Hospital and research pathology laboratories stain tissue sections by antibody and gene-probe methods. By hand this ties up a technician all day, and results vary. They need a floor-standing automated slide staining system that takes one batch, applies the right reagent to each slide, rinses, mixes, heats, keeps sections from drying and collects the waste. It must identify every slide and reagent by bar code. It stands against a wall, is loaded from the front by a standing operator, and has a drawer for small supplies. Several machines share one host computer over an RS-485 line.

Reagents come in ready-filled dispensers 120 mm tall, 25 mm wide and 40 g each. They clip over an edge 1 to 1.5 mm thick and drop 100 microlitres when pressed from above.

The maker is a sheet-metal instrument builder. Two fitters assemble one machine a day, and tooling money is short.

| Target | Limit |
|---|---|
| Volume | 200 a year |
| Works cost; all tooling | €9,000; €60,000 |
| Slides | 20, of 76.2 x 25.4 x 1 mm, each at its own temperature up to 95 °C |
| Reagents | 25 dispensers, each pressed with 25 N through 12 mm |
| Bulk liquids | six of 1.2 l, one of 2.5 l; waste holds them all |
| Any slide to any treatment | 4 s |
| Floor bay, over all that sticks out | 700 wide, 750 deep, 1,500 mm high |
| Loading height, slides and reagents | 900 to 1,300 mm |
| Heaviest lift at installation | 40 kg, two people |
| Supply; room | 230 V, 450 W; up to 35 °C |
| Stability | a push of a fifth of its weight at the top (IEC 61010-1) |

## Design

**Twenty slides in a 700 mm bay**

Every slide must meet every reagent, and the rinse, air and oil lines as well. A gantry over fixed slides would have to drag those lines along and bring 25 dispensers to it. I turn the slides instead and fix the treatments, so no wet line moves.

The slides lie radially, starting 102 mm from the axis. There the pitch is 2 x 102 x sin 9° = 32 mm for a 25.4 mm slide. Laid tangentially, 20 slides at 80 mm pitch need an outer radius of about 270 mm, against 186 mm for the radial platforms. The stainer with its hoses would grow from 610 to about 780 mm deep, and the bay allows 750.

The reagents get their own ring. Beside the slides, 371 + 344 = 715 mm is too wide, so it sits above them on the same axis. A drop falls about 68 mm through the deck onto the slide.

**Three modules, liquids low**

One cabinet of about 92 kg breaks the 40 kg lift. I split the machine into a waste cabinet, a fluidics module with bottles, compressor and drawer, and the stainer. Waste goes at the bottom, so the tub drains by gravity without a pump. Slides then lie 1,077 mm above the floor and the reagent tray at 1,145 mm.

Full, the machine weighs about 92 + 11 + 20 = 123 kg. If it rocks on two castors, each carries 62 kg, more than its 60 kg rating, before anything goes into the drawer. Before release, castors of a higher rating must replace those in the model below; if they are taller or their pedals longer, bay and stability have to be worked out again. The 92 kg is an estimate, so the full machine must be weighed before the castors are settled.

**Turning both rings**

Both rings use the same drive: a NEMA 23 stepper, a 15-tooth pulley and a 90-tooth wheel. Direct drive would make one full step 4.6 mm at the drop radius of 148 mm. The 6:1 belt makes it 0.8 mm and leaves the centre free for wiring. It gives 60 full steps per slide and 48 per dispenser.

The loaded reagent ring, about 3 kg at 0.15 m, needs 0.07 kg m² x 3.1 rad/s² = 0.22 N m to reach 90°/s in half a second. The motor gives 0.35 x 6 = 2.1 N m. I keep that margin because there is no encoder: steps are counted from a Hall switch, and a lost step shows only at the next homing.

Each aluminium hub runs on two 35 x 47 x 7 bearings with centres 19 mm apart. Pressing a dispenser tilts the upper hub with 34 N x 0.148 m = 5 N m, or 265 N per bearing, which is small for this size, rated at over 3 kN static. Over the 56 mm spindle flange, the 3 mm stainless drive plate sees about 5,000 / 84 = 60 N/mm², perhaps twice that at a screw hole; 304 yields at about 210.

**Pressing one dispenser**

Compressed air is needed anyway to clear and stir the slides and to push the bulk liquids. A 16 mm cylinder at 1.7 bar gives 201 mm² x 0.17 = 34 N over 20 mm. A solenoid would be weak at the start of such a stroke. A linear guide takes the moment of the two arms off the piston rod; bending in each arm is only about 15 N/mm². The lift valve is normally open, so the hammer rises when current fails.

The press lands 24 mm outside the disc that carries the tray. That tips with 34 x 0.024 = 0.82 N m, while the tray's own 0.55 kg resists with only 0.67 N m. Five magnets make up the difference with 0.15 / (5 x 0.124) = 0.24 N each, so the tray is spun from magnetic 430 stainless. Three unevenly spaced pins let it go on one way only.

**Heat and liquids**

Each slide lies on a grooved aluminium plate with an 8 W foil. Plate and glass store about 11 J/K, so they warm at roughly 0.7 K/s before losses. Twenty foils draw 160 W / 24 V = 6.7 A through a slip ring with 10 A circuits.

Bottles stand under 0.2 bar. That puts 0.02 x 200 x 187 = 750 N on a broad side, so moulded cones tie the two sides together. Five liquids share the rinse jets, and purge air clears their common gallery. The other two reach their own fine jets through pinch valves.

Run-off falls into a formed ABS tub. Its floor slopes 1.5° to a sump, and its screws stand on bosses above the liquid.

**Loading and reading**

The vented front drops 109° and a small door then draws out under the tray, so a hand takes the front slide while the reagents stay on. Opening either one disables both motors, and the ring turns by hand. The loaded tray lifts 5 mm and comes forward from under the hammer.

Two bar code readers would do, but the cost aim favours one. A mirror on an air cylinder of 10 mm stroke sends its beam down to the slide labels, or clears it toward the dispensers.

**What 200 a year pays for**

Cabinets and cover are 1.5 to 3 mm DC01, laser cut, bent, welded and powder coated, with no dedicated tools. Most wet sheet parts are stainless 304.

Only repeated pieces earn injection moulds: 4,000 slide platforms in glass-filled PBT and 1,400 bottle handles in HDPE. Bottles are blown from two moulds. Tub, spill tray, lid and carousel hat are formed sheet, with at least 3.5° of draft on their walls. At 200 a year, the hammer's hood and the flap's finger tab are printed in PA12. Spindles and hubs are turned; nozzle blocks are milled acetal and manifolds stainless 316.

Motors, bearings, belts, valves, cylinders, compressor, reader and 24 V supply are bought.

**Lines, assembly and service**

Nine tubes run up behind the machine from one self-closing ten-way coupler and are tied to a bar on the stainer's back. The 16 mm drain hose falls all the way to the waste container. The fluidics module's mains inlet, relay and fan sit on a fixed wing, so its back panel comes off with no lead attached.

The empty fluidics cabinet is bolted onto the waste cabinet and fitted out there; the stainer is built apart and then set on top. The stainer's feet slide sideways into keyholes, and a plate at the rear locks them. Four screws free the lid over plugs and air valves; six more free the cover, once its leads and two air tubes are undone. Jets, tub and pinch tubes can be reached only with the cover off, which I accept.

**Check against the brief**

- Slides and reagents: 20 and 25 places, met. Reaching 95 °C is to be tested.
- Pressing: the cylinder is rated 30 N and moves a 120 mm dispenser 13 mm. That leaves 1 mm for height tolerances and the flexing of tray, disc, drive plate and deck, so it is to be tested. Their sum must be worked out first; if it is more, the cylinder needs a longer stroke.
- Bulk liquids: about 1.4 l and 3 l, for 1.2 and 2.5, with 20 l for waste of 6 x 1.4 + 3 = 11.4 l. Met. There are no bottle level sensors; the operator looks.
- Travel: half a turn at 60°/s plus ramps takes 3.5 s. Met by calculation.
- Bay: 614 mm over the swung brake pedals, 659 mm from pedal to drain hose, 1,336 mm high, for 700, 750 and 1,500. Rear plugs and cords aren't drawn, but have over 150 mm behind their sockets. Met.
- Loading height: 1,077 and 1,145 mm, between 900 and 1,300. Met.
- Lift: the fluidics module is the heaviest. With bottles, drip tray and back panel out, as unbolting needs, it is estimated at 34 kg, to be weighed.
- Supply: heaters, compressor, fans and valves add up to 357 W, leaving 93 W for motors, electronics and losses. To be measured, as is running in a 35 °C room.
- Bar codes and host line: both provided, to be tested.
- Rinsing, mixing and oil against drying: the jets are drawn; their effect on tissue is untested.
- Drawer: 470 mm wide, opens 250 mm. Met.
- Stability: missed when free-standing. A wheel swung inward stands 220 mm from the middle, so the machine tips at 220 / 1,336 = 16% of its weight. Castors far enough out for 20% would put the pedals 708 mm apart, outside the bay. Two M6 anchors in the rear rail must therefore be tied to the wall. The brackets aren't in the model yet, and the buyer has still to say whether the wall may be drilled.
- Cost and tooling: not costed, so neither €9,000 nor €60,000 is shown; parts, labour and tools must be priced before release. Bent cabinets, the repeated drive, the single reader and printed small parts serve both limits. The tool list is two injection moulds, two blow moulds, four forming tools and one spinning former.
- Volume: one fitter can fill the cabinets while the other builds the stainer. One machine a day is to be tested.

One more weak spot: the fluidics top is estimated to sag 1.1 mm under the stainer. The drawer front therefore stops 2.5 mm below its front lip.

design.py (build123d, millimetres) builds the pieces and their assembly, and ends with product, the parts list, where each made piece names the folder of its shop programs. Its other words: bodies: what moves as one, the first standing still; joins: how the copies of a body hold; joints: a tree, each at 0 in the pose drawn; after: joints that move first; holds_by: the pair that keeps a setting, or hand, or load; lifts_off: kept on by its weight, or free to be pulled out; stops: copies that meet at the end of a range; couples: gears, screws, belts and cables; cables: drawn only; order: each copy with the way it comes from, and how far; show: about six seconds of the product at work; comes_out: pulls right out; yearly: how many are made in a year; spec: the ratings, loads, sizes and flows of such a product; drives: what moves each axis; tools: tool points with their payload. Part 1 of 6:

FILE: design.py
"""Automated slide stainer: waste cabinet, fluidics module and stainer with two belt-driven carousels."""

from functools import cache
from math import acos, asin, atan2, cos, degrees, pi, radians, sin, tan

from build123d import *


# ---------------------------------------------------------------- sizes
SHEET, HEAVY, LIGHT, PLATE = 1.5, 2.0, 1.2, 3.0  # thicknesses; each bends at a radius of its thickness, unless a corner gives another
CLEAR = {3: 3.4, 4: 4.5, 5: 5.5, 6: 6.6, 10: 11.0}  # clearance holes, ISO 273
CLINCH = {3: (4.2, 6.3, 1.5), 4: (5.4, 7.9, 2.0), 5: (6.4, 8.7, 2.0), 6: (8.7, 11.0, 4.0)}  # self-clinching nuts: hole, body, height
STANDOFF = {3: 4.2, 4: 7.1}  # self-clinching standoffs: hole
STUD_HOLE = 5.01  # self-clinching M5 studs
FITTING, FITTING_CORE = 6, 5.0  # M6 tube fittings

# Cabinets; each has its origin under the middle of its front edge
WIDTH, DEPTH = 510, 560
HALF = WIDTH / 2
INNER = HALF - SHEET
RETURN, FLANGE = 20, 20
CASTOR_H, WASTE_H, FLUIDICS_H, FOOT_H = 60, 496, 424, 32
CASTORS, CASTOR_PLATE, CASTOR_INSET, CASTOR_STEM = [(x, y) for x in (-232, 232) for y in (46, 536)], 68, 17, 20  # as far out as the floor is flat
CASTOR_TRAIL, PEDAL = 12, (26, 75)  # the brake pedal's width and reach: swung out, it stands 52 past the side, 51 past the rear or 29 before the door
STACK_BOLTS = [(x, y) for x in (-205, 205) for y in (70, 520)]

# Waste cabinet
DOOR_T, DOOR_H, RAIL_H = 20, 434, 60
WASTE_FRONT = DOOR_T + 1
DOOR_AXIS = (HALF + 7, DOOR_T + 0.5)
HINGE_Z, HINGE_L, HINGE_LEAF, HINGE_HOLE = (101, 375), 66, 5, (10.5, 22)
DOOR_PULL_AT, DOOR_PULL = (-144, 373), (140, 35)
DRAWER_PULL_Z, DRAWER_PULL = 397, (82, 21)
DOOR_PULL_RIM, DRAWER_PULL_RIM, PULL_WALL, PULL_DEPTH = 3, 1.2, 1.2, 20  # the drawer pull's mouth is 16 high
STRIKE_Z, STRIKE_T = 405, 4
STRIKE_SCREWS = [(DOOR_PULL_AT[0] + 14 * k, STRIKE_Z) for k in (-1.5, -0.5, 0.5, 1.5)]
CATCH_SCREWS = [(DOOR_PULL_AT[0] + x, STRIKE_Z) for x in (-16, 16)]
DRAIN_IN, DRAIN_HOLE, FLOAT_IN = (-82, 445), 24, (-48, 445)  # holes in the back
SPILL, SPILL_WALL, SPILL_Y = (340, 420, 34), 3.2, 240
SKID, SKID_X, SKID_DRAFT = (38, 350, 33.5), 70, 10  # two ribs in the spill tray, on which the container slides out over its rim
CARBOY, CARBOY_Y, CARBOY_NECK = (260, 300, 290), 215, (-70, -90, 60, 28)  # 20 litres, its neck to the door; neck x, y, d, height
CAP_PORT_X, WASTE_COUPLING, WASTE_TAIL = 12, (22, 32, 14, 18), (53, 35)  # the coupling's body: across, high, bore and its depth; the hose tail's height and reach

# Fluidics module
BAY_HALF, BAY_SILL, BAY_TOP, BAY_DEPTH = 240, 12, 281, 270
SHELF_Z = 376
FLUIDICS_REAR = DEPTH - SHEET
FASCIA_Z, FASCIA_PROUD, FASCIA_R = 284, 20, 15
PRESSURE_PANEL_AT, PRESSURE_PANEL, PRESSURE_LAMP_X = (-171, 336), (82, 20), -200
DRAWER_HALF, DRAWER_Z, DRAWER_DEPTH, DRAWER_TRAVEL = 243.5, (378, 415), 420, 250  # the gap over the drawer leaves the top room to sag under the stainer
RUNNER_X, RUNNER_Y, RUNNER_L, RUNNER_H, RUNNER_HOLES = 200, 4, 350, 9.5, (40, 310)
POWER_X, POWER_WING = 185, (145, 310)  # the right side's rear return is this wide and high, and carries the mains parts
BACK_EDGE = HALF - POWER_WING[0] + 18
BACK_SCREWS, BACK_TOP = [(x, z) for x in (11 - HALF, BACK_EDGE - 9) for z in (35, 150, 275)], 295
ANCHORS = [(x, 390) for x in (-215, 215)]  # M6, for wall brackets
LINER_SCREWS, LINER_POSTS, LINER_HALF = [(x, BAY_TOP - 13) for x in (-175, 175)], [(20, 40), (20, 245)], BAY_HALF - 1
RACK_Z, DRIP_Z = 15, SHEET + 3
RACK_HALF, RACK_Y, RACK_BAR, RACK_BAR_Y = 233, (9, 261), 8, (42.3, 240.3)  # the faces of the lip and the stop that meet the bottles
BOTTLE_PITCH, BOTTLE_FIRST = 58.5, 87.5
SLIM_X = [side * (BOTTLE_FIRST + k * BOTTLE_PITCH) for side in (-1, 1) for k in range(3)]
BOTTLE_X = sorted(SLIM_X + [0])
SLIM_W, WIDE_W, BOTTLE_H, BOTTLE_R = 56, 114, 187, 10
BOTTLE_WALL, BOTTLE_BAR, STAINER_BAR = {SLIM_W: 4.2, WIDE_W: 4.8}, 0.2, 1.7
# Kiss-offs tie each bottle's two sides together: at 0.2 bar they swell 0.2 at most, and no wall carries over 4.5 MPa
KISS_OFFS = {SLIM_W: ([(y, z) for y in (-33, 33) for z in (-31, 31)], 34, 20), WIDE_W: ([(-44, 0), (44, 0)], 56, 36)}  # places, mouth and tip
BOTTLE_FRONT, BOTTLE_D = 40, 200
BOTTLE_Y = BOTTLE_FRONT + BOTTLE_D / 2
NECK_D, NECK_CORE, NECK_H, NECK_PITCH, NECK_THREAD = 32, 29.3, 22, 4, 12  # GL32
NECK_BORE, NECK_LEAD = 22, 1  # reamed and countersunk after blowing, for the cap's O-ring
CAP_PORT, CAP_BARB_X, CAP_SEAL = 10, 3.5, (17, 3, -5)  # above the neck; the O-ring, squeezed 17%, and its height
HANDLE_W, HANDLE_TIP_W, HANDLE_T, HANDLE_OUT, HANDLE_KNEE, HANDLE_TOP = 23, 11, 5, 32, 202, 235
AIR_RAIL, AIR_RAIL_Y, AIR_BORE = (450, 24, 15), 28, (-5, 2)
AIR_RAIL_Z = BAY_TOP - LIGHT - AIR_RAIL[2] / 2
AIR_RAIL_SCREWS = [(x, 7) for x in (-175, 175)]
COUPLING_X, LIQUID_BARBS = 14, (6, 16.5)  # a bottle's two couplings hang beside its handle, air inboard and liquid outboard
OUTBOARD = [1 if x >= 0 else -1 for x in BOTTLE_X]
AIR_COUPLINGS, LIQUID_COUPLINGS = ([(x + way * side * COUPLING_X, -way * AIR_BORE[0]) for x, side in zip(BOTTLE_X, OUTBOARD)] for way in (-1, 1))
LINE_Z = AIR_RAIL_Z - 22
AIR_HOLES = [(x, LINE_Z) for x in (-231, 231)]
LAMP_HOLE = (PRESSURE_LAMP_X, PRESSURE_PANEL_AT[1])
COMPRESSOR_AT, COMPRESSOR, COMPRESSOR_FEET, MOUNT_H = (75, 420), (230, 151, 158), (180, 120), 15
MOUNTS = [(COMPRESSOR_AT[0] + x * COMPRESSOR_FEET[0] / 2, COMPRESSOR_AT[1] + y * COMPRESSOR_FEET[1] / 2) for x in (-1, 1) for y in (-1, 1)]
COMPRESSOR_HEAD, RELAY, RELAY_AT, RELAY_HOLES = (78, 62, 70), (58, 45, 28), (POWER_X, 245), 48  # the head's x, width and depth
AIR_UNIT_Z, AIR_UNIT_X, AIR_UNIT_HOLES = 160, {"trap": 160, "stainer": 80, "switch": 0, "bottles": -100, "bottle switch": -180}, 24
TRAP_DRAIN, TRAP_DRAIN_Y = (AIR_UNIT_X["trap"], 42), 252
FAN_AT, FAN, FAN_HOLES = (POWER_X, 155), 80, 71.5
FLUIDICS_INLET, FLUIDICS_EARTH = (POWER_X, 70), (225, 470)
COUPLER, COUPLER_AT, COUPLER_HOLES, COUPLER_PITCH, COUPLER_ROW = (62, 20, 24), (-115.5, 320), 80, 5.5, 5  # ten tubes in two staggered rows
SIGNAL_SOCKETS = [(x, COUPLER_AT[1]) for x in (-52, -27)]  # to the stainer, and from the waste float
INLET_CUT, INLET_HOLES = (48, 28), 62  # IEC C14 inlet module
BUNDLE_SLOT, GROMMET_HOLE, GROMMET_BORE = (150, 16), 12.5, 7.7
TIE_BAR, TIE_BAR_X, TIE_SEAT, TIE_STANDOFF, TIE_SCREWS = (120, 15, 23), -115.5, 2.1, 6, (90, 17)
TIE_SLOT, TIE_SLOTS, TIE_PITCH, TIE_Y, TIE_BAND = (3.5, 4), 12, 9.5, 10, (2.5, 1)

# Stainer; its origin is on the carousel axis, under the base pan
AXIS_Y = 234
COVER_HALF, FRONT, TOWER_Y, REAR = 210, -214, 185, 321
COVER_IN = COVER_HALF - SHEET
SKIRT_Z, DECK_Z, SEAM_Z, SEAM, TOP_Z, COVER_R = 25, 113, 292, 2, 324, 20
LID_H, LID_R, LID_WALL, LID_REAR_R = 7, 6, 2, 9  # the cap's rounded top is a lid, over plugs, valves and hammer
LID_Z, LID_PLAY = TOP_Z - LID_H, 0.2
LID_BLOCK, LID_SCREWS = (20, 8, 10), [(y, LID_Z - 5) for y in (218, 278)]  # wide, thick, and how far it hangs into the cap
VENT_D, VENT_PITCH, VENT_ROW, VENT_COLUMNS, VENT_ROWS, VENT_Z = 4.5, 7.5, 6.5, 54, 7, 38.5
VEE_X, VEE_SLOPE, VEE_WEB = -161.25, 7.5 / 13, 4
OVAL, OVAL_X, OVAL_T = (130, 31), 106, 0.5
KEY_WINDOW, KEY_LAMPS, KEY_LAMP_Z, KEY_BUTTON_X = (108, 17), (61, 92, 123), SEAM_Z + 4, 152
KEY_SCREWS = [(OVAL_X + x, SEAM_Z - 6) for x in (-59, 59)]
READER_SLOT, BEAM_Z, PIN_HOLES = (45, 4), 160, [(0, 128), (-29, 168)]
HOOD_W, HOOD_OUT, HOOD_Z, HOOD_R, HOOD_WALL = 54, 50, (260, 316), 18, 2
HOOD_SCREWS = [(x, 303) for x in (-20, 20)]
RING_R, RING_FLAT, RING_T, RING_GROOVES, RING_GROOVE = 174, -164, 2, (142, 156), (0.4, 0.3)  # the grooves' radii, width and depth
STATION_R, DROP_D, DECK_HOLE = 148, 16, 90
HATCH_HALF, HATCH_Y, HATCH_NOTCH, HATCH_GAP = 149, (-166, -80), (100, -133), 1
HATCH_NIB, HATCH_TRAVEL = (125, 6), 100  # the slide door draws out forward, under the loaded tray
TAB, TAB_Y = (26, 20, 9), -170
FLAP_Y, FLAP_AXIS, FLAP_SWING = HATCH_Y[0] - HATCH_GAP, (-204, 33), 109  # the vented front drops forward, for loading the slides
FLAP_BUSH, FLAP_LOBE, FLAP_ROOM = (8, 4.2, 3), 7, 14  # the pan's ear is cut free between these radii about the pivot
SILL_Z = DECK_Z - SHEET - PLATE
SILL_X, SILL_Y, SILL_ARM, LATCH = (116, 203), (-187, -146, -72), (140, 162), (20, 12)  # the slide door runs on two arms
LATCHES = [(178, -176), (137, -156)]  # under the flap, and under the slide door
LATCH_SCREWS = [(x + k * 15, y) for x, y in LATCHES for k in (-1, 1)]
PAN_HALF, PAN_FRONT, PAN_SIDE_H, PAN_LIP, PAN_NOSE = COVER_IN - 0.8, FRONT + 3, 45, 20, 10
COVER_LEDGE, COVER_LEDGE_Y = (350, 8), 35  # the cover rests on the pan's sides
WALL = REAR - HEAVY
COVER_SCREWS, TOWER_SCREW = [(-150, 35), (230, 35)], (REAR - 12, 250)
FEET = [(x, y) for x in (-172, 172) for y in (-112, 280)]
FOOT_PEG, PEG_HEAD, KEYHOLE = (8, 2), (12, 2), 13  # each foot hooks into a keyhole of that length in the fluidics top
LOCK_X, LOCK_Z, LOCK_PLATE = (135, 165), (405, 22), (48, 2)  # a plate screwed to rear rail and rear wall keeps them hooked

# Carousel drive, used twice
BELT_PITCH, BELT_W, BELT_T, BELT_LINE = 5, 9, 1.7, 0.57  # HTD 825-5M-9
WHEEL_TEETH, PULLEY_TEETH, TOOTH_GAP, TOOTH_DEPTH = 90, 15, 3.2, 2.2
WHEEL_R, PULLEY_R = (round(n * BELT_PITCH / (2 * pi) - BELT_LINE, 2) for n in (WHEEL_TEETH, PULLEY_TEETH))
RATIO = WHEEL_TEETH / PULLEY_TEETH
MOTOR_R, MOTOR_ANGLE = 274.4, 60
WHEEL_Z, WHEEL_T, WHEEL_BORE, WHEEL_CBORE = 3, 11, 62, (8, 4.5)
WHEEL_FLANGE, GUIDE_RING, GUIDE_LUG = (74, 1, 0.6), (66.5, 1.5), (62, 9, 10)  # lower flange: radius, root and rim; upper flange: bore radius and thickness; its lugs: radius, width, first angle
BELT_Z = WHEEL_Z + (WHEEL_T + WHEEL_FLANGE[1]) / 2
BEARING = (35, 47, 7)  # 6807-2RS
BEARING_Z = (10, 29)
SPINDLE_FLANGE, SPINDLE_SHOULDER, SPINDLE_BORE = (56, 8), 39, 23
SPINDLE_H, SPINDLE_SEAT = BEARING_Z[1] + BEARING[2], BEARING[0] - 0.03
HUB_D, HUB_TOP, HUB_SHOULDER, HUB_SCREW_R, HUB_BORE = 84, 38, 43.5, 36.5, BEARING[1] - 0.02
SPINDLE_CAP_T, SPINDLE_SCREW_R, CAP_SCREW_R = HEAVY, 23, 14.5
DOWEL, DOWEL_SEAT, DOWEL_HOLE = (3, 8), 5, 3.1  # ISO 2338
POST_R, POST_D, POST_H, POST_ANGLES = 60, 10, 32, (45, 225, 135, 321)  # the last stands 6 degrees off the square, so the slide carousel goes on one way only
POST_SEAT, POST_SPIGOT, POST_THREAD = (6, 3.5), (5.95, 3, 1.8), 10  # the spigots: across, into the wheel, and into the disc
MAGNET, MAGNET_R, MAGNET_ANGLE = (6, 3), 62, 180
HOME_SCREW_R = (80, 88)
MOTOR_FACE, MOTOR_HOLES, MOTOR_PILOT, MOTOR_SHAFT, MOTOR_FLAT, MOTOR_L = 57, 47.14, 38.1, 6.35, 2.7, 56  # NEMA 23
MOTOR_Z, BRACKET_HALF, BRACKET_FOOT, BRACKET_L, BRACKET_SLOT = 25, 32, 50, 60, (17, 43)
DRIVE_Z = 91
DRIVE_POSTS = [(-120, -48), (120, -48), (-95, 97), (140, 85)]
DRIVE_OUTLINE = [(-135, -62, 8), (135, -62, 8), (160, 70, 20), (203, 205, 8), (203, 240, 8), (108, 298, 8), (58, 215, 8), (30, 112, 20), (-125, 112, 8)]

SLIDES, SLIDE, SLIDE_R = 20, (76.2, 25.4, 1), 102  # slides of 3 x 1 inch
CAROUSEL_Z, CAROUSEL_R = HEAVY + WHEEL_Z + WHEEL_T + POST_H, 172
PLATFORM_Z = CAROUSEL_Z + HEAVY
PLATFORM_OUTLINE = [(93, -10, 5), (104, -15.4, 3), (160, -15.4, 8), (176, -26, 4), (184, -26, 1), (184, 26, 1), (176, 26, 4), (160, 15.4, 8), (104, 15.4, 3), (93, 10, 5)]
DRAIN_SLOT = [(123, -4, 2), (165, -10.5, 3), (165, 10.5, 3), (123, 4, 2)]  # in the disc between each two platforms, over the tub
PLATFORM_T, PEDESTAL_H, PEDESTAL_WALL, LOCATOR_H, SLIDE_PLAY = 2, 11.5, 2.8, 17, 0.2
LOCATOR, LEAD_IN = [(-1, -3), (1.4, -1.5), (1.4, 1.5), (-1, 3)], (14.2, 30)  # from that height up, a slope of 30 degrees leads the slide in from 1.6 aside
LEAD_R, LEAD_BUSH, LEAD_BUNG, WEEP_R, WEEP = 113, (4, 6, 6.4), (5, 8, 3.5, 7), 157, (3, 5, 5.2)  # bush and spout: bore, outside, hole in the disc; the bung's seat: bore, outside, depth, top
LEAD_SPAN = 6.5  # the lead's hole in the disc is a slot, that long between centres, and passes the heater's JST PH plug of 9.8 x 4.5
LOCATOR_RIB, LEAD_SEAL, LEAD_GROOVE = (1.4, 10), 1.5, (8.1, 12.1, 1.15)  # the O-ring is squeezed 23%, and fills 77% of its groove
SPLASH_RING, HAT, HAT_TRIM = (80, 86.5, 8), (90, 26, 2, 20), 0.06  # the hat's radius, height, wall and crown; its rim is trimmed a little long
HEATER, HEATER_R, HEATER_CORNER = (58, 25, 2), 135.5, 6
HEATER_BUSH, HEATER_SCREWS, PLATFORM_BOSS = (5, 6, 5), (-12, 12), 6.6  # weld bushes under the plate: across, long, thread; they stand on the platform's two bosses
HEATER_SEAL, SEAL_SEAT, SEAL_LIP = 1.5, (1.8, 1.15), 0.15  # the O-ring under the plate's edge is squeezed 23% and fills 85% of its seat; the lip inside it stays that far off the plate
GROOVES, GROOVE_PITCH, GROOVE_DEPTH, GROOVE_R = 15, 3, 0.25, 0.5
RING_BOARD_R, RING_SCREW_R, RING_STANDOFF, BOARD_T = (46, 104), 76, 8, 1.6
RING_PLUG_R, RING_FEED = 97, (-58, 0)
SLIP_RING = (22, 26, 8)  # body across and long, rotor across
TUB_R, TUB_FRONT, TUB_Z, TUB_WELL, TUB_WALL, FORM_DRAFT = 201, -194, (22, 44), 119, 2.5, 5
TUB_FALL, DRAIN_ANGLE, DRAIN_R, SUMP, TUB_BOSS, BOSS_DRAFT = 1.5, 135, 172, (16, 14.5), (10, 32.8), 15  # sump and bosses: radius and height of the underside
TUB_POSTS, TUB_POST_D, TUB_SPIGOT, BOSS_T = [(x, y) for x in (-160, 160) for y in (-155, 50)], 14, 8, 2.7
DRAIN_D, DRAIN_L, OVERFLOW_AT, OVERFLOW_D, OVERFLOW_L = 16, 21, (165, -120), 10, 7
TUB_SEAL = (16, 4.2, 1.6)
GUARD_R, GUARD_ANGLES, GUARD_Z = 189, (-15, 195), (38, DECK_Z - SHEET - 1)
GUARD_NOTCHES = [(22, 80, 87), (85, 95, 92)]  # for the reagent drive and for the reader's beam: from and to that angle, down to that height
ARC_R, ARC_ANGLES, ARC_Z, ARC_POST_R, ARC_POSTS = (GUARD_R + LIGHT, 220), (25, 155), 71, 212, (30, 81, 99, 150)
NOZZLE_Z, NOZZLE_THREAD = ARC_Z + PLATE, 12
NOZZLE, NOZZLE_R, NOZZLE_SCREWS, NOZZLE_GALLERY = (60, 22, 11), 170, [(196, -7), (196, 7)], 54
STATIONS = {"rinse": 144, "knife": 126, "adjust": 108, "oil": 72, "mixer 1": 54, "mixer 2": 36}  # a slide steps clockwise through them in this order; the reagent falls at 90
FINE_JET_D, GALLERY_PLUG = 0.5, 7  # the plug's thread, that deep
SWEEP_R, SWEEP_TILT, SWEEP_NOSE, SWEEP_NOTCH = 90.5, 45, 6.5, 1.5  # a row of jets from a cross gallery meets the slide 3.5 from its inner end, and sweeps it outward into the tub
SWEEP_HEAD, SWEEP_SIDES, SWEEP_GALLERY = (83, 102, 114), (12.5, 16), 26  # the head: from, to, and where it has run out; its blind and its plugged side
PLUG_SIDE = {"rinse": 1, "knife": -1}  # their plugs face away from each other
RINSE_JETS, KNIFE_JETS = (5, 4.5, 0.6), (9, 2.25, 0.5)  # number, pitch and diameter
MIXER_R, MIXER_JET_D, MIXER_RUN, MIXER_EDGE = 110, 1, 16, 9
MANIFOLD, MANIFOLD_X, MANIFOLD_Z, VALVES, VALVE_PITCH = (124, 28, 26), -125, (70, 130), 6, 19
VALVE_X = [VALVE_PITCH * (k - (VALVES - 1) / 2) for k in range(VALVES)]
VALVE_AXIS, VALVE_THREAD, VALVE_CAVITY, VALVE_PORT, VALVE_GALLERY = 2, (10, 1, 8), 16, 12.5, 22
MANIFOLD_SCREWS = [(x, -7.5) for x in (-2 * VALVE_PITCH, 2 * VALVE_PITCH)]
PINCH_AT, PINCH_HOLES = [(-100, 228), (0, 245)], 36
LEAD_RETURN, STAINER_EARTH, PAN_EARTH, COVER_EARTH, EARTH_WASHER = (60, 303), (-30, 285), (-175, 170), (-160, 262), (10, 5.3, 0.6)
CLIP_EYE, HOME_LANE, OVERFLOW_LANE, DOOR_LANE = 3.5, (-145, 270), 200, 201
UPPER_HOME_LANE = [(-105, -55), (-72, -88), (72, -88), (98, -62), (195, -62), (195, 208)]  # round the front of the drive and outside the splash guard, far from the falling reagent

DISC_Z, DISC_R, DISPENSERS, DISC_SLOT, DISC_SLOT_R, DISC_BORE = DRIVE_Z + HUB_TOP, 124, 25, (16, 11), 105, 44
TRAY_Z, TRAY_IN, TRAY_FLAT, TRAY_R, TRAY_H, TRAY_DROP, TRAY_LIFT = DISC_Z + PLATE, 114.5, 158, 172, 14, 8, 100
TRAY_BRIM = (163, 12, 5)  # where its wall turns over into the brim: radius, height and bend
PIN_R, PIN, PIN_HEAD, PIN_STEPS, TRAY_MAGNETS = 119.5, 4, (6, 3.5, 1.5), (0, 7, 15), 5  # the head: across, high, and across its tip
DISC_STUD_R, DISC_STUDS, DISC_STUD = 80, 4, (3, 5.2, 1.8)
KNOB_D, KNOB_H, KNOB_EDGE = 52, 17, 6
HAMMER_Y, HAMMER_Z, HAMMER_BLOCK, HAMMER_HOLE, HAMMER_STROKE = 213, 270, (41, 16, 14), 4.5, 20
HAMMER_CYLINDER, HAMMER_SEAT, HAMMER_SCREWS = (29, 38, 8), 283, [(-10, -10), (10, 10)]
ROD_JOINT, REED, REED_Z = (10, 10, 6), (3, 4, 10), (11, 31)  # floating joint: across flats, long and stud; reed switches at the piston's two ends
ROD_END, ROD_FLATS, SADDLE_CHANNEL = (3.5, 9), (6, 3), 22  # both rods: out of the cylinder, and thread; the hammer rod's spanner flats; room for a spanner on the joint
CYLINDER_PORT, SPEED_PORT, SPEED_ARM = (5, 4.5, 6), 10, (17, 28)  # thread, depth and distance from the end; height of a speed controller's push-in port, and its reach with one and two needles
HAMMER_BRACKET_T, HAMMER_BRACKET_HALF, HAMMER_BRACKET_SCREWS, HAMMER_SLOT_Z = 4, 18, [(x, 268) for x in (-13, 13)], (236, 279)
GUIDE_RAIL, GUIDE_PITCH, GUIDE_Z = (9, 6.5, 55), 20, 246.5  # MGN9
CARRIAGE, CARRIAGE_HOLES, CARRIAGE_Z = (20, 10, 28.9), (15, 10), 257  # MGN9C
GUIDE_Y = TOWER_Y + SHEET + HAMMER_BRACKET_T
SADDLE, SADDLE_Y, SADDLE_TOP, SADDLE_HOLES = (41, 22.5, 28), GUIDE_Y + CARRIAGE[1], 276, 15.5
MIRROR_Y, MIRROR_STROKE, MIRROR_TILT, MIRROR, HOLDER = 215, 10, 32.5, (30, 22, 2), (32, 22, 6)
MIRROR_CYLINDER, MIRROR_SCREWS, HOLDER_Z = (25, 30, 6), [(-8, -8), (8, 8)], 186
READER, READER_Y, READER_SHELF, READER_SCREWS = (46, 50, 40), 280, 190, [(-15, -10), (15, -10)]
READER_BRACKET_SCREWS = [(x, 220) for x in (-22, 22)]
PROCESSOR, PROCESSOR_AT = (140, 150), (125, 215)
VALVE_BOARD, VALVE_BOARD_AT = (140, 72), (-125, 198)
KEY_BOARD = (130, 28)
PROCESSOR_PLUGS = {"supply": (-59, 48), "valves": (-59, 20), "reader": (-59, -16), "reagent home": (-59, -32), "heaters": (-44, -60), "host in": (-22, -60), "host out": (-8, -60),
                   "cabinets": (14, -60), "slide home": (30, -60), "overflow": (42, -60), "door": (54, -60), "slide motor": (59, -24), "reagent motor": (59, 24), "keys": (-14, 60),
                   "hammer": (-36, 62), "fan": (-54, 2)}
VALVE_PLUGS = [(9.5 * (k - 6.5), -21) for k in range(2 * VALVES + len(PINCH_AT))]
VALVE_SUPPLY_PLUG, VALVE_LINK_PLUG, KEY_PLUG = (-46, 27), (46, 27), (2, -5)
BOARD_STANDOFF, BOARD_EDGE = 10, 5
BOARD_Y = REAR - BOARD_STANDOFF
SUPPLY, SUPPLY_AT, SUPPLY_HOLES = (220, 31, 62), (-85, 280), 190
STAINER_INLET, STAINER_SLOT, BOOT_L = (10, 62), (-115, 22), 34
TOWER_FAN_AT, TOWER_FAN, TOWER_FAN_HOLES, FILTER_T = (15, 118), 60, 50, 6
STAINER_TIE_POSTS = [(TIE_BAR_X + k * TIE_SCREWS[0] / 2, STAINER_SLOT[1] + TIE_SCREWS[1]) for k in (-1, 1)]
DATA_SOCKETS, DATA_CUT = [(100, 126), (122, 126)], (15, 17)
WALL_VENTS = [(x, 302) for x in range(36, 200, 12)]

WASTE = Pos(0, 0, CASTOR_H)
FLUIDICS = Pos(0, 0, CASTOR_H + WASTE_H)
STAINER = Pos(0, AXIS_Y, CASTOR_H + WASTE_H + FLUIDICS_H + FOOT_H)

# ---------------------------------------------------------------- features that many pieces share
CUT = Mode.SUBTRACT
UP, DOWN, LEFT, RIGHT, FORE, AFT = (0, 0, 1), (0, 0, -1), (-1, 0, 0), (1, 0, 0), (0, -1, 0), (0, 1, 0)
STANDING = (Align.CENTER, Align.CENTER, Align.MIN)


def polar(r, angle):
    return r * cos(radians(angle)), r * sin(radians(angle))


def circle_of(r, count, start=0):
    return [polar(r, start + 360 * k / count) for k in range(count)]


def square_of(w, h, about=(0, 0)):
    return [(about[0] + x * w / 2, about[1] + y * h / 2) for x in (-1, 1) for y in (-1, 1)]


def pair_of(spacing, about=(0, 0)):
    return [(about[0] + x * spacing / 2, about[1]) for x in (-1, 1)]


def at_motor(along, across):
    """A place measured from the motor's axis, along the belt and across it."""
    x, y = polar(MOTOR_R + along, MOTOR_ANGLE)
    u, v = polar(across, MOTOR_ANGLE + 90)
    return x + u, y + v


def at_station(angle, r, across):
    (x, y), (u, v) = polar(r, angle), polar(across, angle + 90)
    return x + u, y + v


def across(axis, at):
    """The sketch plane square to an axis: x shows (y, z), y shows (x, z), z shows (x, y)."""
    return {"x": Plane.YZ.offset(at), "y": Plane.XZ.offset(-at), "z": Plane.XY.offset(at)}[axis]


def outline(points):
    """A face through corners (u, v), or (u, v, radius) where they are rounded."""
    corners, spans = [Vector(p[0], p[1]) for p in points], []
    for k, (point, corner) in enumerate(zip(points, corners)):
        back, on = (corners[k - 1] - corner).normalized(), (corners[(k + 1) % len(points)] - corner).normalized()
        radius, half = point[2] if len(point) > 2 else 0, acos(max(-1, back.dot(on))) / 2
        reach = radius / tan(half)
        crown = corner + (back + on).normalized() * (radius / sin(half) - radius) if radius else None
        spans.append((corner + back * reach, crown, corner + on * reach))
    edges = []
    for (start, crown, end), following in zip(spans, spans[1:] + spans[:1]):
        if crown is not None:
            edges.append(Edge.make_three_point_arc(start, crown, end))
        if (following[0] - end).length > 1e-6:
            edges.append(Edge.make_line(end, following[0]))
    face = Face(Wire(edges))
    return face if face.normal_at().Z > 0 else -face


def rounded_rect(w, h, r=0, about=(0, 0)):
    x, y = about
    return outline([(x - w / 2, y - h / 2, r), (x + w / 2, y - h / 2, r), (x + w / 2, y + h / 2, r), (x - w / 2, y + h / 2, r)])


def slot(w, h, about=(0, 0)):
    return rounded_rect(w, h, min(w, h) / 2, about)


def strip(path, t, shy=0.0):
    """The section of a bent sheet that lies to the left of the path; a corner's third number is its inside radius. shy takes that much off all round, for draft."""
    corners = [Vector(p[0], p[1]) for p in path]
    ways = [(b - a).normalized() for a, b in zip(corners, corners[1:])]
    near, far = [], []
    for k, (point, corner) in enumerate(zip(path, corners)):
        before, after = ways[max(k - 1, 0)], ways[min(k, len(ways) - 1)]
        turn, radius = before.cross(after).Z, point[2] if len(point) > 2 else t
        left = Vector(-before.Y - after.Y, before.X + after.X) / (1 + before.dot(after))
        corner += after * shy * ((k == 0) - (k == len(ways)))
        corner, other = corner + left * shy, corner + left * (t - shy)
        radii = (0, 0) if abs(turn) < 1e-9 else (radius + t - shy, radius + shy)[::1 if turn > 0 else -1]
        near.append((corner.X, corner.Y, radii[0]))
        far.append((other.X, other.Y, radii[1]))
    return outline(near + far[::-1])


def prism(face, axis, start, end, mode=Mode.ADD):
    extrude(across(axis, start) * face, amount=end - start, dir={"x": RIGHT, "y": AFT, "z": UP}[axis], mode=mode)


def block(x0, x1, y0, y1, z0, z1, mode=Mode.ADD):
    with Locations(((x0 + x1) / 2, (y0 + y1) / 2, (z0 + z1) / 2)):
        Box(abs(x1 - x0), abs(y1 - y0), abs(z1 - z0), mode=mode)


def pins(d, points, axis, start, end, mode=Mode.ADD):
    with Locations(across(axis, (start + end) / 2)):
        with Locations(*points):
            Cylinder(d / 2, abs(end - start), mode=mode)


def holes(d, points, axis, start, end):
    pins(d, points, axis, start, end, CUT)


def drilled(d, points, axis, start, end):
    """Blind holes that end in the point of a 140 degree drill."""
    holes(d, points, axis, start, end)
    way = (1 if end > start else -1) * (-1 if axis == "y" else 1)
    with Locations(across(axis, end)):
        with Locations(*[Pos(*p) * Rot(0 if way > 0 else 180, 0, 0) for p in points]):
            Cone(d / 2, 0, d / 2 * tan(radians(20)), align=STANDING, mode=CUT)


COARSE = {3: 0.5, 4: 0.7, 5: 0.8, 6: 1.0}


def tapped(d, points, axis, start, end):
    """Blind threads, with the core hole three pitches deeper."""
    holes(d, points, axis, start, end)
    drilled(d - COARSE[d], points, axis, end, end + (3 if end > start else -3) * COARSE[d])


def turned(profile, mode=Mode.ADD):
    """Revolves corners (radius, z) about z."""
    revolve(Plane.XZ * outline(profile), Axis.Z, mode=mode)


def pan(x0, x1, y0, y1, z, t, rise, front=None, closed=False):
    """A tray whose outside lies at z, with four flanges of that rise (negative: they hang down). closed: the front and rear flanges reach into the corners."""
    front = rise if front is None else front
    way = 1 if rise > 0 else -1
    prism(strip([(x0, z + rise), (x0, z), (x1, z), (x1, z + rise)][::way], t), "y", y0 + (2 * t if front else 0), y1 - 2 * t)
    path = ([(y0, z + front)] if front else []) + [(y0, z), (y1, z), (y1, z + rise)]
    prism(strip(path[::way], t), "x", x0 + 2 * t, x1 - 2 * t)
    if closed:
        for y, high in ((y0, front), (y1 - t, rise)):
            block(x0 + 0.3, x1 - 0.3, y, y + t, z + way * 2 * t, z + high)


def tray_body(face, z0, z1, radius):
    """The outside of a formed tray with this rim: drafted walls and a rounded floor."""
    body = Solid.extrude_taper(Pos(0, 0, z1) * face, (0, 0, z0 - z1), FORM_DRAFT)
    return body.fillet(radius, body.edges().group_by(Axis.Z)[0])


# ---------------------------------------------------------------- waste cabinet
WASTE_REAR = DEPTH - 2 * SHEET


def hinge_holes(side):
    return [(DOOR_AXIS[1] + side * HINGE_HOLE[0], z + k * HINGE_HOLE[1]) for z in HINGE_Z for k in (-1, 1)]


def waste_side(side):
    with BuildPart() as wall:
        path = [(HALF - RETURN, WASTE_FRONT), (HALF, WASTE_FRONT), (HALF, DEPTH), (HALF - RETURN, DEPTH)]
        prism(strip([(side * x, y) for x, y in path][::side], SHEET), "z", 0, WASTE_H)
        if side > 0:
            holes(CLINCH[4][0], hinge_holes(1), "x", INNER, HALF)
    return wall.part


def make_waste_side_left():
    return waste_side(-1)


def make_waste_side_right():
    return waste_side(1)


def make_waste_back():
    with BuildPart() as back:
        block(-INNER + 3, INNER - 3, WASTE_REAR, WASTE_REAR + SHEET, 0, WASTE_H)
        holes(DRAIN_HOLE, [DRAIN_IN], "y", WASTE_REAR, DEPTH)
        holes(GROMMET_HOLE, [FLOAT_IN], "y", WASTE_REAR, DEPTH)
    return back.part


def make_waste_floor():
    with BuildPart() as floor:
        pan(-INNER, INNER, WASTE_FRONT + SHEET, WASTE_REAR, 0, HEAVY, FLANGE)
        holes(CLEAR[10], CASTORS, "z", 0, HEAVY)
    return floor.part


def make_castor_plate():
    with BuildPart() as plate:
        prism(rounded_rect(CASTOR_PLATE, CASTOR_PLATE, 5, (CASTOR_PLATE / 2 - CASTOR_INSET,) * 2), "z", 0, PLATE)
        holes(CLEAR[10], [(0, 0)], "z", 0, PLATE)
    return plate.part


def make_waste_top():
    front = WASTE_FRONT + SHEET
    with BuildPart() as top:
        pan(-INNER, INNER, front, WASTE_REAR, WASTE_H, SHEET, -FLANGE, front=-RAIL_H)
        prism(outline([(DOOR_PULL_AT[0] + x, z, r) for x, z, r in ((-30, WASTE_H - RAIL_H, 0), (-30, STRIKE_Z - 10, 5), (30, STRIKE_Z - 10, 5), (30, WASTE_H - RAIL_H, 0))]), "y", front, front + SHEET)
        holes(CLEAR[3], CATCH_SCREWS, "y", front, front + SHEET)
        holes(CLINCH[5][0], STACK_BOLTS, "z", WASTE_H - SHEET, WASTE_H)
    return top.part


def make_waste_rail():
    with BuildPart() as rail:
        pan(-HALF, HALF, 0, RAIL_H, 0, SHEET, -WASTE_FRONT, closed=True)
    return rail.part


def make_waste_door():
    with BuildPart() as door:
        pan(-HALF, HALF, 0, DOOR_H, 0, SHEET, -DOOR_T, closed=True)
        prism(rounded_rect(*(v - 2 * DOOR_PULL_RIM for v in DOOR_PULL), 1, DOOR_PULL_AT), "z", -SHEET, 0, CUT)
        holes(CLEAR[3], STRIKE_SCREWS, "z", -SHEET, 0)
        holes(CLINCH[4][0], [(z, -y) for y, z in hinge_holes(-1)], "x", INNER, HALF)
    return door.part


def make_strike():
    with BuildPart() as strike:
        prism(rounded_rect(60, 16, 2), "z", 0, STRIKE_T)
        holes(3, [(x - DOOR_PULL_AT[0], 0) for x, _ in STRIKE_SCREWS], "z", 0, STRIKE_T)
    return strike.part


def spill_body(inset, top=SPILL[2]):
    grow, wide = (top - SPILL[2]) * tan(radians(FORM_DRAFT)) - inset, inset * tan(radians(45 - SKID_DRAFT / 2))
    crest = Pos(0, 0, SKID[2] - SPILL_WALL + inset) * rounded_rect(SKID[0] + 2 * wide, SKID[1] + 2 * wide, 12 + wide)
    skid = Solid.extrude_taper(crest, (0, 0, -SKID[2]), -SKID_DRAFT)
    with BuildPart() as tray:
        add(tray_body(rounded_rect(SPILL[0] + 2 * grow, SPILL[1] + 2 * grow, 30 + grow), inset, top, 8.5 - inset))
        with Locations(*pair_of(2 * SKID_X)):
            add(skid.fillet(4 + inset, skid.edges().group_by(Axis.Z)[-1]), mode=CUT)
        fillet([edge for wire in tray.faces().sort_by(Axis.Z)[0].inner_wires() for edge in wire.edges()], 8.5 - inset)
    return tray.part


def make_spill_tray():
    with BuildPart() as tray:
        add(spill_body(0))
        add(spill_body(SPILL_WALL), mode=CUT)
    return tray.part


# ---------------------------------------------------------------- fluidics module
FLUIDICS_IN = FLUIDICS_REAR - SHEET
BRACKET_HOLES = [at_motor(a * BRACKET_SLOT[0], b * BRACKET_SLOT[1]) for a in (-1, 1) for b in (-1, 1)]
RUNNER_SCREWS = [(x, RUNNER_Y + y) for x in (-RUNNER_X, RUNNER_X) for y in RUNNER_HOLES]
AIR_UNIT_SCREWS = [p for x in AIR_UNIT_X.values() for p in pair_of(AIR_UNIT_HOLES, (x, AIR_UNIT_Z))]
BULKHEAD_HOLES = [(x, LINE_Z) for x in BOTTLE_X] + AIR_HOLES + [LAMP_HOLE, TRAP_DRAIN]
FAN_SCREWS = square_of(FAN_HOLES, FAN_HOLES, FAN_AT)
RAIL_LOCK_SCREWS, WALL_LOCK_SCREWS = ([(x, z) for x in LOCK_X] for z in LOCK_Z)


def fluidics_side(side):
    rear = ("y", FLUIDICS_IN, FLUIDICS_REAR)
    with BuildPart() as wall:
        path = [(BAY_HALF, 0), (HALF, 0), (HALF, FLUIDICS_REAR), (HALF - RETURN, FLUIDICS_REAR)]
        prism(strip([(side * x, y) for x, y in path][::side], SHEET), "z", 0, FLUIDICS_H)
        block(side * BAY_HALF, side * (DRAWER_HALF + 1.5), 0, SHEET, SHELF_Z, FLUIDICS_H, CUT)
        if side > 0:
            block(HALF - POWER_WING[0], HALF - RETURN, *rear[1:], 0, POWER_WING[1])
            holes(CLEAR[4], FAN_SCREWS + pair_of(RELAY_HOLES, RELAY_AT), *rear)
            holes(CLEAR[3], pair_of(INLET_HOLES, FLUIDICS_INLET), *rear)
            grille = [slot(6, 2 * (38**2 - x**2) ** 0.5 - 4, (FAN_AT[0] + x, FAN_AT[1])) for x in range(-27, 28, 9)]
            prism(Compound([rounded_rect(*INLET_CUT, 1, FLUIDICS_INLET), *grille]), *rear, CUT)
        holes(CLINCH[4][0], [p for p in BACK_SCREWS if p[0] * side > 0], *rear)
        holes(STANDOFF[4], LINER_POSTS, "x", side * INNER, side * HALF)
    return wall.part


def make_fluidics_side_left():
    return fluidics_side(-1)


def make_fluidics_side_right():
    return fluidics_side(1)


def make_fluidics_floor():
    with BuildPart() as floor:
        pan(-INNER, INNER, SHEET, FLUIDICS_IN, 0, SHEET, BAY_SILL)
        holes(CLEAR[5], STACK_BOLTS, "z", 0, SHEET)
        holes(STUD_HOLE, MOUNTS + [FLUIDICS_EARTH], "z", 0, SHEET)
    return floor.part


def make_fluidics_shelf():
    with BuildPart() as shelf:
        pan(-INNER, INNER, SHEET, FLUIDICS_IN, SHELF_Z, SHEET, -15)
        holes(CLEAR[3], RUNNER_SCREWS, "z", SHELF_Z - SHEET, SHELF_Z)
    return shelf.part


def make_fluidics_top():
    with BuildPart() as top:
        pan(-INNER, INNER, SHEET, FLUIDICS_IN, FLUIDICS_H, SHEET, -15, front=-6.5)
        through, neck = ("z", FLUIDICS_H - SHEET, FLUIDICS_H), FOOT_PEG[0] + 0.6
        prism(Compound([slot(KEYHOLE + neck, neck, (x + KEYHOLE / 2, AXIS_Y + y)) for x, y in FEET]), *through, CUT)
        holes(PEG_HEAD[0] + 1.5, [(x + KEYHOLE, AXIS_Y + y) for x, y in FEET], *through)
    return top.part


def make_bulkhead():
    y0, y1 = BAY_DEPTH, BAY_DEPTH + SHEET
    with BuildPart() as wall:
        prism(strip([(-INNER, y0 + FLANGE), (-INNER, y0), (INNER, y0), (INNER, y0 + FLANGE)], SHEET), "z", BAY_SILL + 1, SHELF_Z - 16)
        holes(CLINCH[3][0], LINER_SCREWS, "y", y0, y1)
        holes(CLEAR[4], AIR_UNIT_SCREWS, "y", y0, y1)
        holes(GROMMET_HOLE, BULKHEAD_HOLES, "y", y0, y1)
    return wall.part


def make_fascia():
    with BuildPart() as fascia:
        prism(strip([(0, SHELF_Z), (-FASCIA_PROUD, SHELF_Z, FASCIA_R), (-FASCIA_PROUD, FASCIA_Z), (0, FASCIA_Z)], SHEET), "x", -INNER, INNER)
        holes(3.2, [LAMP_HOLE], "y", -FASCIA_PROUD, SHEET - FASCIA_PROUD)
    return fascia.part


def make_fascia_end():
    with BuildPart() as end:
        prism(outline([(0, SHELF_Z), (-FASCIA_PROUD, SHELF_Z, FASCIA_R + SHEET), (-FASCIA_PROUD, FASCIA_Z, 2 * SHEET), (0, FASCIA_Z)]), "x", 0, SHEET)
    return end.part


def make_pressure_panel():
    with BuildPart() as panel:
        prism(slot(*PRESSURE_PANEL), "z", 0, OVAL_T)
        holes(3.2, [(PRESSURE_LAMP_X - PRESSURE_PANEL_AT[0], 0)], "z", 0, OVAL_T)
    return panel.part


def make_back_panel():
    """It carries nothing, and no lead ties it; the bare seats of its screws earth it."""
    through, left = ("y", FLUIDICS_REAR, DEPTH), 2 - HALF
    with BuildPart() as panel:
        prism(rounded_rect(BACK_EDGE - left, BACK_TOP - 2, 3, ((BACK_EDGE + left) / 2, BACK_TOP / 2)), *through)
        holes(CLEAR[4], BACK_SCREWS, *through)
        prism(Compound([slot(6, 70, (x, 90)) for x in range(-170, 31, 20)]), *through, CUT)
    return panel.part


def make_rear_rail():
    """The lines to the stainer unplug here, clear of the back panel."""
    through = ("y", FLUIDICS_REAR, DEPTH)
    with BuildPart() as rail:
        prism(rounded_rect(WIDTH - 4, FLUIDICS_H - BACK_TOP - 2, 3, (0, (FLUIDICS_H + BACK_TOP) / 2)), *through)
        holes(CLEAR[4], pair_of(COUPLER_HOLES, COUPLER_AT), *through)
        holes(CLINCH[4][0], RAIL_LOCK_SCREWS, *through)
        holes(CLINCH[6][0], ANCHORS, *through)
        prism(Compound([rounded_rect(COUPLER[0] + 2, COUPLER[1] + 2, 2, COUPLER_AT), *(rounded_rect(*DATA_CUT, 0.5, p) for p in SIGNAL_SOCKETS)]), *through, CUT)
    return rail.part


def make_lock_plate():
    """Screwed on, it keeps the stainer's feet from sliding out of their keyholes."""
    (width, t), low, high = LOCK_PLATE, LOCK_Z[0], FLUIDICS_H + FOOT_H + LOCK_Z[1]
    with BuildPart() as plate:
        prism(rounded_rect(width, high - low + 18, 4, (sum(LOCK_X) / 2, (low + high) / 2)), "y", 0, t)
        holes(CLEAR[4], RAIL_LOCK_SCREWS, "y", 0, t)
        holes(CLEAR[6], [(x, high) for x in LOCK_X], "y", 0, t)
    return plate.part


def make_tie_bar():
    """Strain relief: the stainer's lines lie on its shelf, at z = 0, and are tied to it."""
    length, shelf, flange = TIE_BAR
    with BuildPart() as bar:
        prism(strip([(shelf, -TIE_SEAT), (0, -TIE_SEAT), (0, -TIE_SEAT - flange)], SHEET), "x", -length / 2, length / 2)
        holes(CLEAR[4], pair_of(TIE_SCREWS[0], (0, -TIE_SCREWS[1])), "y", 0, SHEET)
        slots = [rounded_rect(*TIE_SLOT, 0.5, (TIE_PITCH * (k - (TIE_SLOTS - 1) / 2), TIE_Y)) for k in range(TIE_SLOTS)]
        prism(Compound(slots), "z", -TIE_SEAT - SHEET, -TIE_SEAT, CUT)
    return bar.part


def make_bay_liner():
    half = LINER_HALF
    with BuildPart() as liner:
        prism(strip([(half, BAY_SILL + 1), (half, BAY_TOP), (-half, BAY_TOP), (-half, BAY_SILL + 1)], LIGHT), "y", 4, BAY_DEPTH - 2 * LIGHT)
        prism(strip([(BAY_DEPTH, BAY_TOP - 22), (BAY_DEPTH, BAY_TOP), (4, BAY_TOP)], LIGHT), "x", 2 * LIGHT - half, half - 2 * LIGHT)
        holes(CLEAR[3], LINER_SCREWS, "y", BAY_DEPTH - LIGHT, BAY_DEPTH)
        holes(CLEAR[4], LINER_POSTS, "x", -half, half)
        holes(CLEAR[3], [(x, AIR_RAIL_Y + y) for x, y in AIR_RAIL_SCREWS], "z", BAY_TOP - LIGHT, BAY_TOP)
    return liner.part


def make_drip_tray():  # the silicone that seals its corners is left out
    with BuildPart() as tray:
        pan(-236, 236, 6, BAY_DEPTH - 6, 0, LIGHT, RACK_Z - DRIP_Z, closed=True)
    return tray.part


def make_bottle_rack():
    """It fills the drip tray from front to rear, and so can't shift."""
    top, (front, rear) = RACK_Z - DRIP_Z - LIGHT, RACK_Y
    with BuildPart() as rack:
        prism(strip([(rear, 0), (rear, top), (front, top), (front, 0)], LIGHT), "x", -RACK_HALF, RACK_HALF)
        prism(Compound([slot(14, BOTTLE_D - 50, (x, BOTTLE_Y)) for x in BOTTLE_X]), "z", top - LIGHT, top, CUT)
        holes(8, [(TRAP_DRAIN[0], TRAP_DRAIN_Y)], "z", top - LIGHT, top)
    return rack.part


def make_rack_bar():
    """Lying flat it is the lip before the bottles; on edge, the stop behind them."""
    with BuildPart() as bar:
        block(-RACK_HALF, RACK_HALF, -RACK_BAR, 0, 0, PLATE)
    return bar.part


def make_drawer():
    floor = SHELF_Z + RUNNER_H
    with BuildPart() as drawer:
        pan(-235, 235, HEAVY, DRAWER_DEPTH, floor, SHEET, 28, front=0)
        holes(CLEAR[3], RUNNER_SCREWS, "z", floor, floor + SHEET)
    return drawer.part


def make_drawer_front():
    with BuildPart() as front:
        prism(rounded_rect(2 * DRAWER_HALF, DRAWER_Z[1] - DRAWER_Z[0], 1, (0, sum(DRAWER_Z) / 2)), "y", 0, HEAVY)
        prism(rounded_rect(*(v - 2 * DRAWER_PULL_RIM for v in DRAWER_PULL), 1, (0, DRAWER_PULL_Z)), "y", 0, HEAVY, CUT)
    return front.part

def neck_thread(top, turns, play=0.0):
    """The ridge of the neck's thread, one solid a turn, from 2.5 under its top downward."""
    root, crest = NECK_CORE / 2 - 0.3, NECK_D / 2 + play
    section = Plane.XZ * outline([(root, -1.3 - play), (crest, -0.4 - play), (crest, 0.4 + play), (root, 1.3 + play)])
    turn = Solid.sweep(section, Wire(Edge.make_helix(NECK_PITCH, NECK_PITCH, root)), is_frenet=True)
    return [Pos(0, 0, top - 2.5 - k * NECK_PITCH) * Rot(0, 0, 90) * turn for k in turns]


def kiss_off(width, inset):
    """A cone sunk into the +x side; its tip welds to the one from the other side."""
    _, mouth, tip = KISS_OFFS[width]
    face, web = width / 2, 0.8 * BOTTLE_WALL[width]
    grow = inset * tan(pi / 4 - atan2((mouth - tip) / 2, face - web) / 2)
    rim = mouth / 2 + grow
    profile = [(web - inset, 0), (web - inset, tip / 2 + grow, 3 + inset), (face - inset, rim, 7 - inset), (face - inset, rim + 7), (face + 1, rim + 7), (face + 1, 0)]
    return Solid.revolve(outline(profile), 360, Axis.X)


def bottle_body(width, inset=0, neck=NECK_H):
    with BuildPart() as body:
        block(inset - width / 2, width / 2 - inset, inset - BOTTLE_D / 2, BOTTLE_D / 2 - inset, inset, BOTTLE_H - inset)
        fillet(body.edges(), BOTTLE_R - inset)
        for turn in (0, 180):
            with Locations(*[Pos(0, y, BOTTLE_H / 2 + z) * Rot(0, 0, turn) for y, z in KISS_OFFS[width][0]]):
                add(kiss_off(width, inset), mode=CUT)
        r, shoulder = NECK_CORE / 2 - inset, BOTTLE_H - inset
        turned([(0, shoulder - 1), (NECK_CORE / 2 + 3, shoulder - 1), (NECK_CORE / 2 + 3, shoulder), (r, shoulder, 2.5 + inset), (r, BOTTLE_H + neck), (0, BOTTLE_H + neck)])
        for ridge in [] if inset else neck_thread(BOTTLE_H + NECK_H, (1, 2)):
            add(ridge)
    return body.part


def bottle(width):
    outside, inside = bottle_body(width), bottle_body(width, BOTTLE_WALL[width])
    with BuildPart() as shell:
        add(outside)
        add(inside, mode=CUT)
        r, top = NECK_BORE / 2, BOTTLE_H + NECK_H
        turned([(0, top), (r + NECK_LEAD, top), (r, top - NECK_LEAD), (r, BOTTLE_H - 6), (0, BOTTLE_H - 6)], CUT)
    return shell.part


def make_slim_bottle():
    return bottle(SLIM_W)


def make_wide_bottle():
    return bottle(WIDE_W)


HANDLE_FOOT, HANDLE_DRAFT = (10, 34), 0.15
HANDLE_PATH = [(42, BOTTLE_H + HANDLE_T), (16, BOTTLE_H + HANDLE_T, 2), (0, HANDLE_TOP, 4), (-16, HANDLE_TOP, 4), (-HANDLE_OUT, HANDLE_KNEE, 12), (-HANDLE_OUT, HANDLE_FOOT[0], 3), (0, HANDLE_FOOT[0], 2), (0, HANDLE_FOOT[1])]


def make_handle():
    """A strap with a pad at each end, welded to the bottle's front and shoulder. y counts from the bottle's front."""
    with BuildPart() as handle:
        loft([across("x", side * HANDLE_W / 2) * strip(HANDLE_PATH, HANDLE_T, abs(side) * HANDLE_DRAFT) for side in (-1, 0, 1)], ruled=True)
        wide, narrow = HANDLE_W / 2, HANDLE_TIP_W / 2
        front = [(wide, 0), (wide, HANDLE_KNEE - 2), (narrow, HANDLE_TOP + 1)]
        prism(outline(front + [(-x, z) for x, z in front[::-1]]), "y", -HANDLE_OUT - 1, 50, Mode.INTERSECT)
    return handle.part


def make_air_rail():
    length, w, h = AIR_RAIL
    with BuildPart() as rail:
        prism(rounded_rect(w, h, 1), "x", -length / 2, length / 2)
        holes(FITTING_CORE, [AIR_BORE], "x", -length / 2, length / 2)
        for end in (-1, 1):
            holes(FITTING, [AIR_BORE], "x", end * length / 2, end * (length / 2 - 8))
        holes(FITTING, AIR_COUPLINGS, "z", -h / 2, 6.5 - h / 2)
        holes(FITTING_CORE, AIR_COUPLINGS, "z", -h / 2, AIR_BORE[1])
        tapped(FITTING, LIQUID_COUPLINGS, "z", -h / 2, 6.5 - h / 2)
        tapped(3, AIR_RAIL_SCREWS, "z", h / 2, h / 2 - 6)
    return rail.part


# ---------------------------------------------------------------- stainer: base pan and cover
SPINDLE_SCREWS = circle_of(SPINDLE_SCREW_R, 3, 30)
HOME_SCREWS = [polar(r, MAGNET_ANGLE) for r in HOME_SCREW_R]
ARC_POSTS_AT = [polar(ARC_POST_R, a) for a in ARC_POSTS]
PINCH_SCREWS = [p for at in PINCH_AT for p in pair_of(PINCH_HOLES, at)]
DRAIN_AT, TOWER_FAN_SCREWS = polar(DRAIN_R, DRAIN_ANGLE), square_of(TOWER_FAN_HOLES, TOWER_FAN_HOLES, TOWER_FAN_AT)
WALL_MANIFOLD_SCREWS = [(MANIFOLD_X + x, at + z) for at in MANIFOLD_Z for x, z in MANIFOLD_SCREWS]
PROCESSOR_HOLES = [(i * (PROCESSOR[0] / 2 - BOARD_EDGE), k * (PROCESSOR[1] / 2 - BOARD_EDGE)) for i in (-1, 0, 1) for k in (-1, 0, 1) if i or k]
VALVE_BOARD_HOLES = [(i * (VALVE_BOARD[0] / 2 - BOARD_EDGE), k * (VALVE_BOARD[1] / 2 - BOARD_EDGE)) for i in (-1, 0, 1) for k in (-1, 1)]
BOARD_POSTS = [(at[0] + x, at[1] + z) for at, points in ((PROCESSOR_AT, PROCESSOR_HOLES), (VALVE_BOARD_AT, VALVE_BOARD_HOLES)) for x, z in points]


def pan_ear(nose):
    """The front of a side flange, with a lobe for the flap's pivot and a slot under it for the flap's lower edge."""
    y, z = FLAP_AXIS
    ear = outline([(nose, 2 * HEAVY + 1), (nose, PAN_SIDE_H), (PAN_FRONT, PAN_SIDE_H, 2), (PAN_FRONT, 2 * HEAVY + 1, PAN_NOSE - HEAVY)])
    slit = outline([(PAN_FRONT - 1, z - FLAP_ROOM), (y + FLAP_ROOM, z - FLAP_ROOM, 3), (y + FLAP_ROOM, z - 2, 2), (y, z - 2), (y, z), (PAN_FRONT - 1, z)])
    return ear, slit - Pos(y, z) * Face(Wire.make_circle(FLAP_LOBE))


def make_base_pan():
    flat, top, nose = PAN_HALF - 2 * HEAVY, LID_Z - 1, PAN_FRONT + PAN_NOSE + 2 * HEAVY
    with BuildPart() as base:
        prism(strip([(PAN_FRONT, PAN_LIP), (PAN_FRONT, 0, PAN_NOSE), (REAR, 0), (REAR, top)], HEAVY), "x", -flat, flat)
        prism(strip([(-PAN_HALF, PAN_SIDE_H), (-PAN_HALF, 0), (PAN_HALF, 0), (PAN_HALF, PAN_SIDE_H)], HEAVY), "y", nose, REAR - 3 * HEAVY)
        ear, slit = pan_ear(nose)
        for x in (-PAN_HALF, PAN_HALF - HEAVY):
            prism(ear, "x", x, x + HEAVY)
            prism(slit, "x", x, x + HEAVY, CUT)
        prism(strip([(PAN_HALF, REAR - 22), (PAN_HALF, REAR), (-PAN_HALF, REAR), (-PAN_HALF, REAR - 22)], HEAVY), "z", PAN_SIDE_H + 10, top - 2)
        floor, wall = ("z", 0, HEAVY), ("y", WALL, REAR)
        holes(CLINCH[4][0], COVER_SCREWS + [TOWER_SCREW, FLAP_AXIS], "x", -PAN_HALF, PAN_HALF)
        holes(CLINCH[6][0], FEET, *floor)
        holes(CLEAR[4], SPINDLE_SCREWS + ARC_POSTS_AT + TUB_POSTS, *floor)
        holes(GROMMET_HOLE, [(0, 0), LEAD_RETURN], *floor)
        holes(CLINCH[4][0], BRACKET_HOLES, *floor)
        holes(CLINCH[3][0], HOME_SCREWS + PINCH_SCREWS, *floor)
        holes(STUD_HOLE, [STAINER_EARTH, PAN_EARTH], *floor)
        holes(DRAIN_D + 10, [DRAIN_AT], *floor)
        holes(CLINCH[4][0], WALL_MANIFOLD_SCREWS + READER_BRACKET_SCREWS, *wall)
        holes(STANDOFF[3], BOARD_POSTS, *wall)
        holes(STANDOFF[4], STAINER_TIE_POSTS + WALL_LOCK_SCREWS, *wall)
        holes(CLEAR[3], pair_of(INLET_HOLES, STAINER_INLET), *wall)
        holes(CLEAR[4], pair_of(SUPPLY_HOLES, SUPPLY_AT) + TOWER_FAN_SCREWS, *wall)
        holes(TOWER_FAN - 4, [TOWER_FAN_AT], *wall)
        windows = [rounded_rect(*INLET_CUT, 1, STAINER_INLET), slot(*BUNDLE_SLOT, STAINER_SLOT), *(rounded_rect(*DATA_CUT, 0.5, p) for p in DATA_SOCKETS), *(slot(5, 16, p) for p in WALL_VENTS)]
        prism(Compound(windows), *wall, CUT)
    return base.part


def vents():
    """Staggered holes across the front, with a V-shaped web left standing."""
    rows = [[((k - (VENT_COLUMNS - 1 - row % 2) / 2) * VENT_PITCH, VENT_Z + row * VENT_ROW) for k in range(VENT_COLUMNS - row % 2)] for row in range(VENT_ROWS)]
    return [(x, z) for row in rows for x, z in row if abs(abs(x - VEE_X) - (z - VENT_Z) * VEE_SLOPE) > VEE_WEB]


def hatch_outline(grow=0.0):
    x, (y0, y1), (notch, y) = HATCH_HALF + grow, HATCH_Y, HATCH_NOTCH
    half = [(x, y0 - grow, 0 if grow else 2), (x, y1 + grow), (notch - grow, y1 + grow), (notch - grow, y + grow, 3 - grow)]
    return outline(half + [(-p[0], *p[1:]) for p in half[::-1]])


def make_deck():
    top = ("z", DECK_Z - SHEET, DECK_Z)
    with BuildPart() as deck:
        block(-COVER_IN, COVER_IN, HATCH_Y[0], TOWER_Y + COVER_R, *top[1:])
        prism(rounded_rect(2 * COVER_IN - 6, 4 * COVER_R, COVER_R - 4.5, (0, TOWER_Y + 3 + 2 * COVER_R)), *top, CUT)
        prism(hatch_outline(HATCH_GAP), *top, CUT)
        holes(DECK_HOLE, [(0, 0)], *top)
        holes(DROP_D, [(0, STATION_R)], *top)
        holes(STANDOFF[4], DRIVE_POSTS, *top)
    return deck.part


def make_front_flap():
    """With it down and the slide door drawn out, a hand takes the front slide by its label, from the front and from above."""
    with BuildPart() as flap:
        prism(strip([(FLAP_Y, DECK_Z), (FRONT, DECK_Z, COVER_R - SHEET), (FRONT, SKIRT_Z)], SHEET), "x", -COVER_IN, COVER_IN)
        holes(VENT_D, vents(), "y", FRONT, FRONT + SHEET)
    return flap.part


def make_flap_end():
    with BuildPart() as end:
        prism(outline([(FRONT, SKIRT_Z, 1), (FLAP_Y, SKIRT_Z, 5), (FLAP_Y, DECK_Z), (FRONT, DECK_Z, COVER_R)]), "x", 0, SHEET)
        holes(FLAP_BUSH[0] + 0.25, [FLAP_AXIS], "x", 0, SHEET)
    return end.part
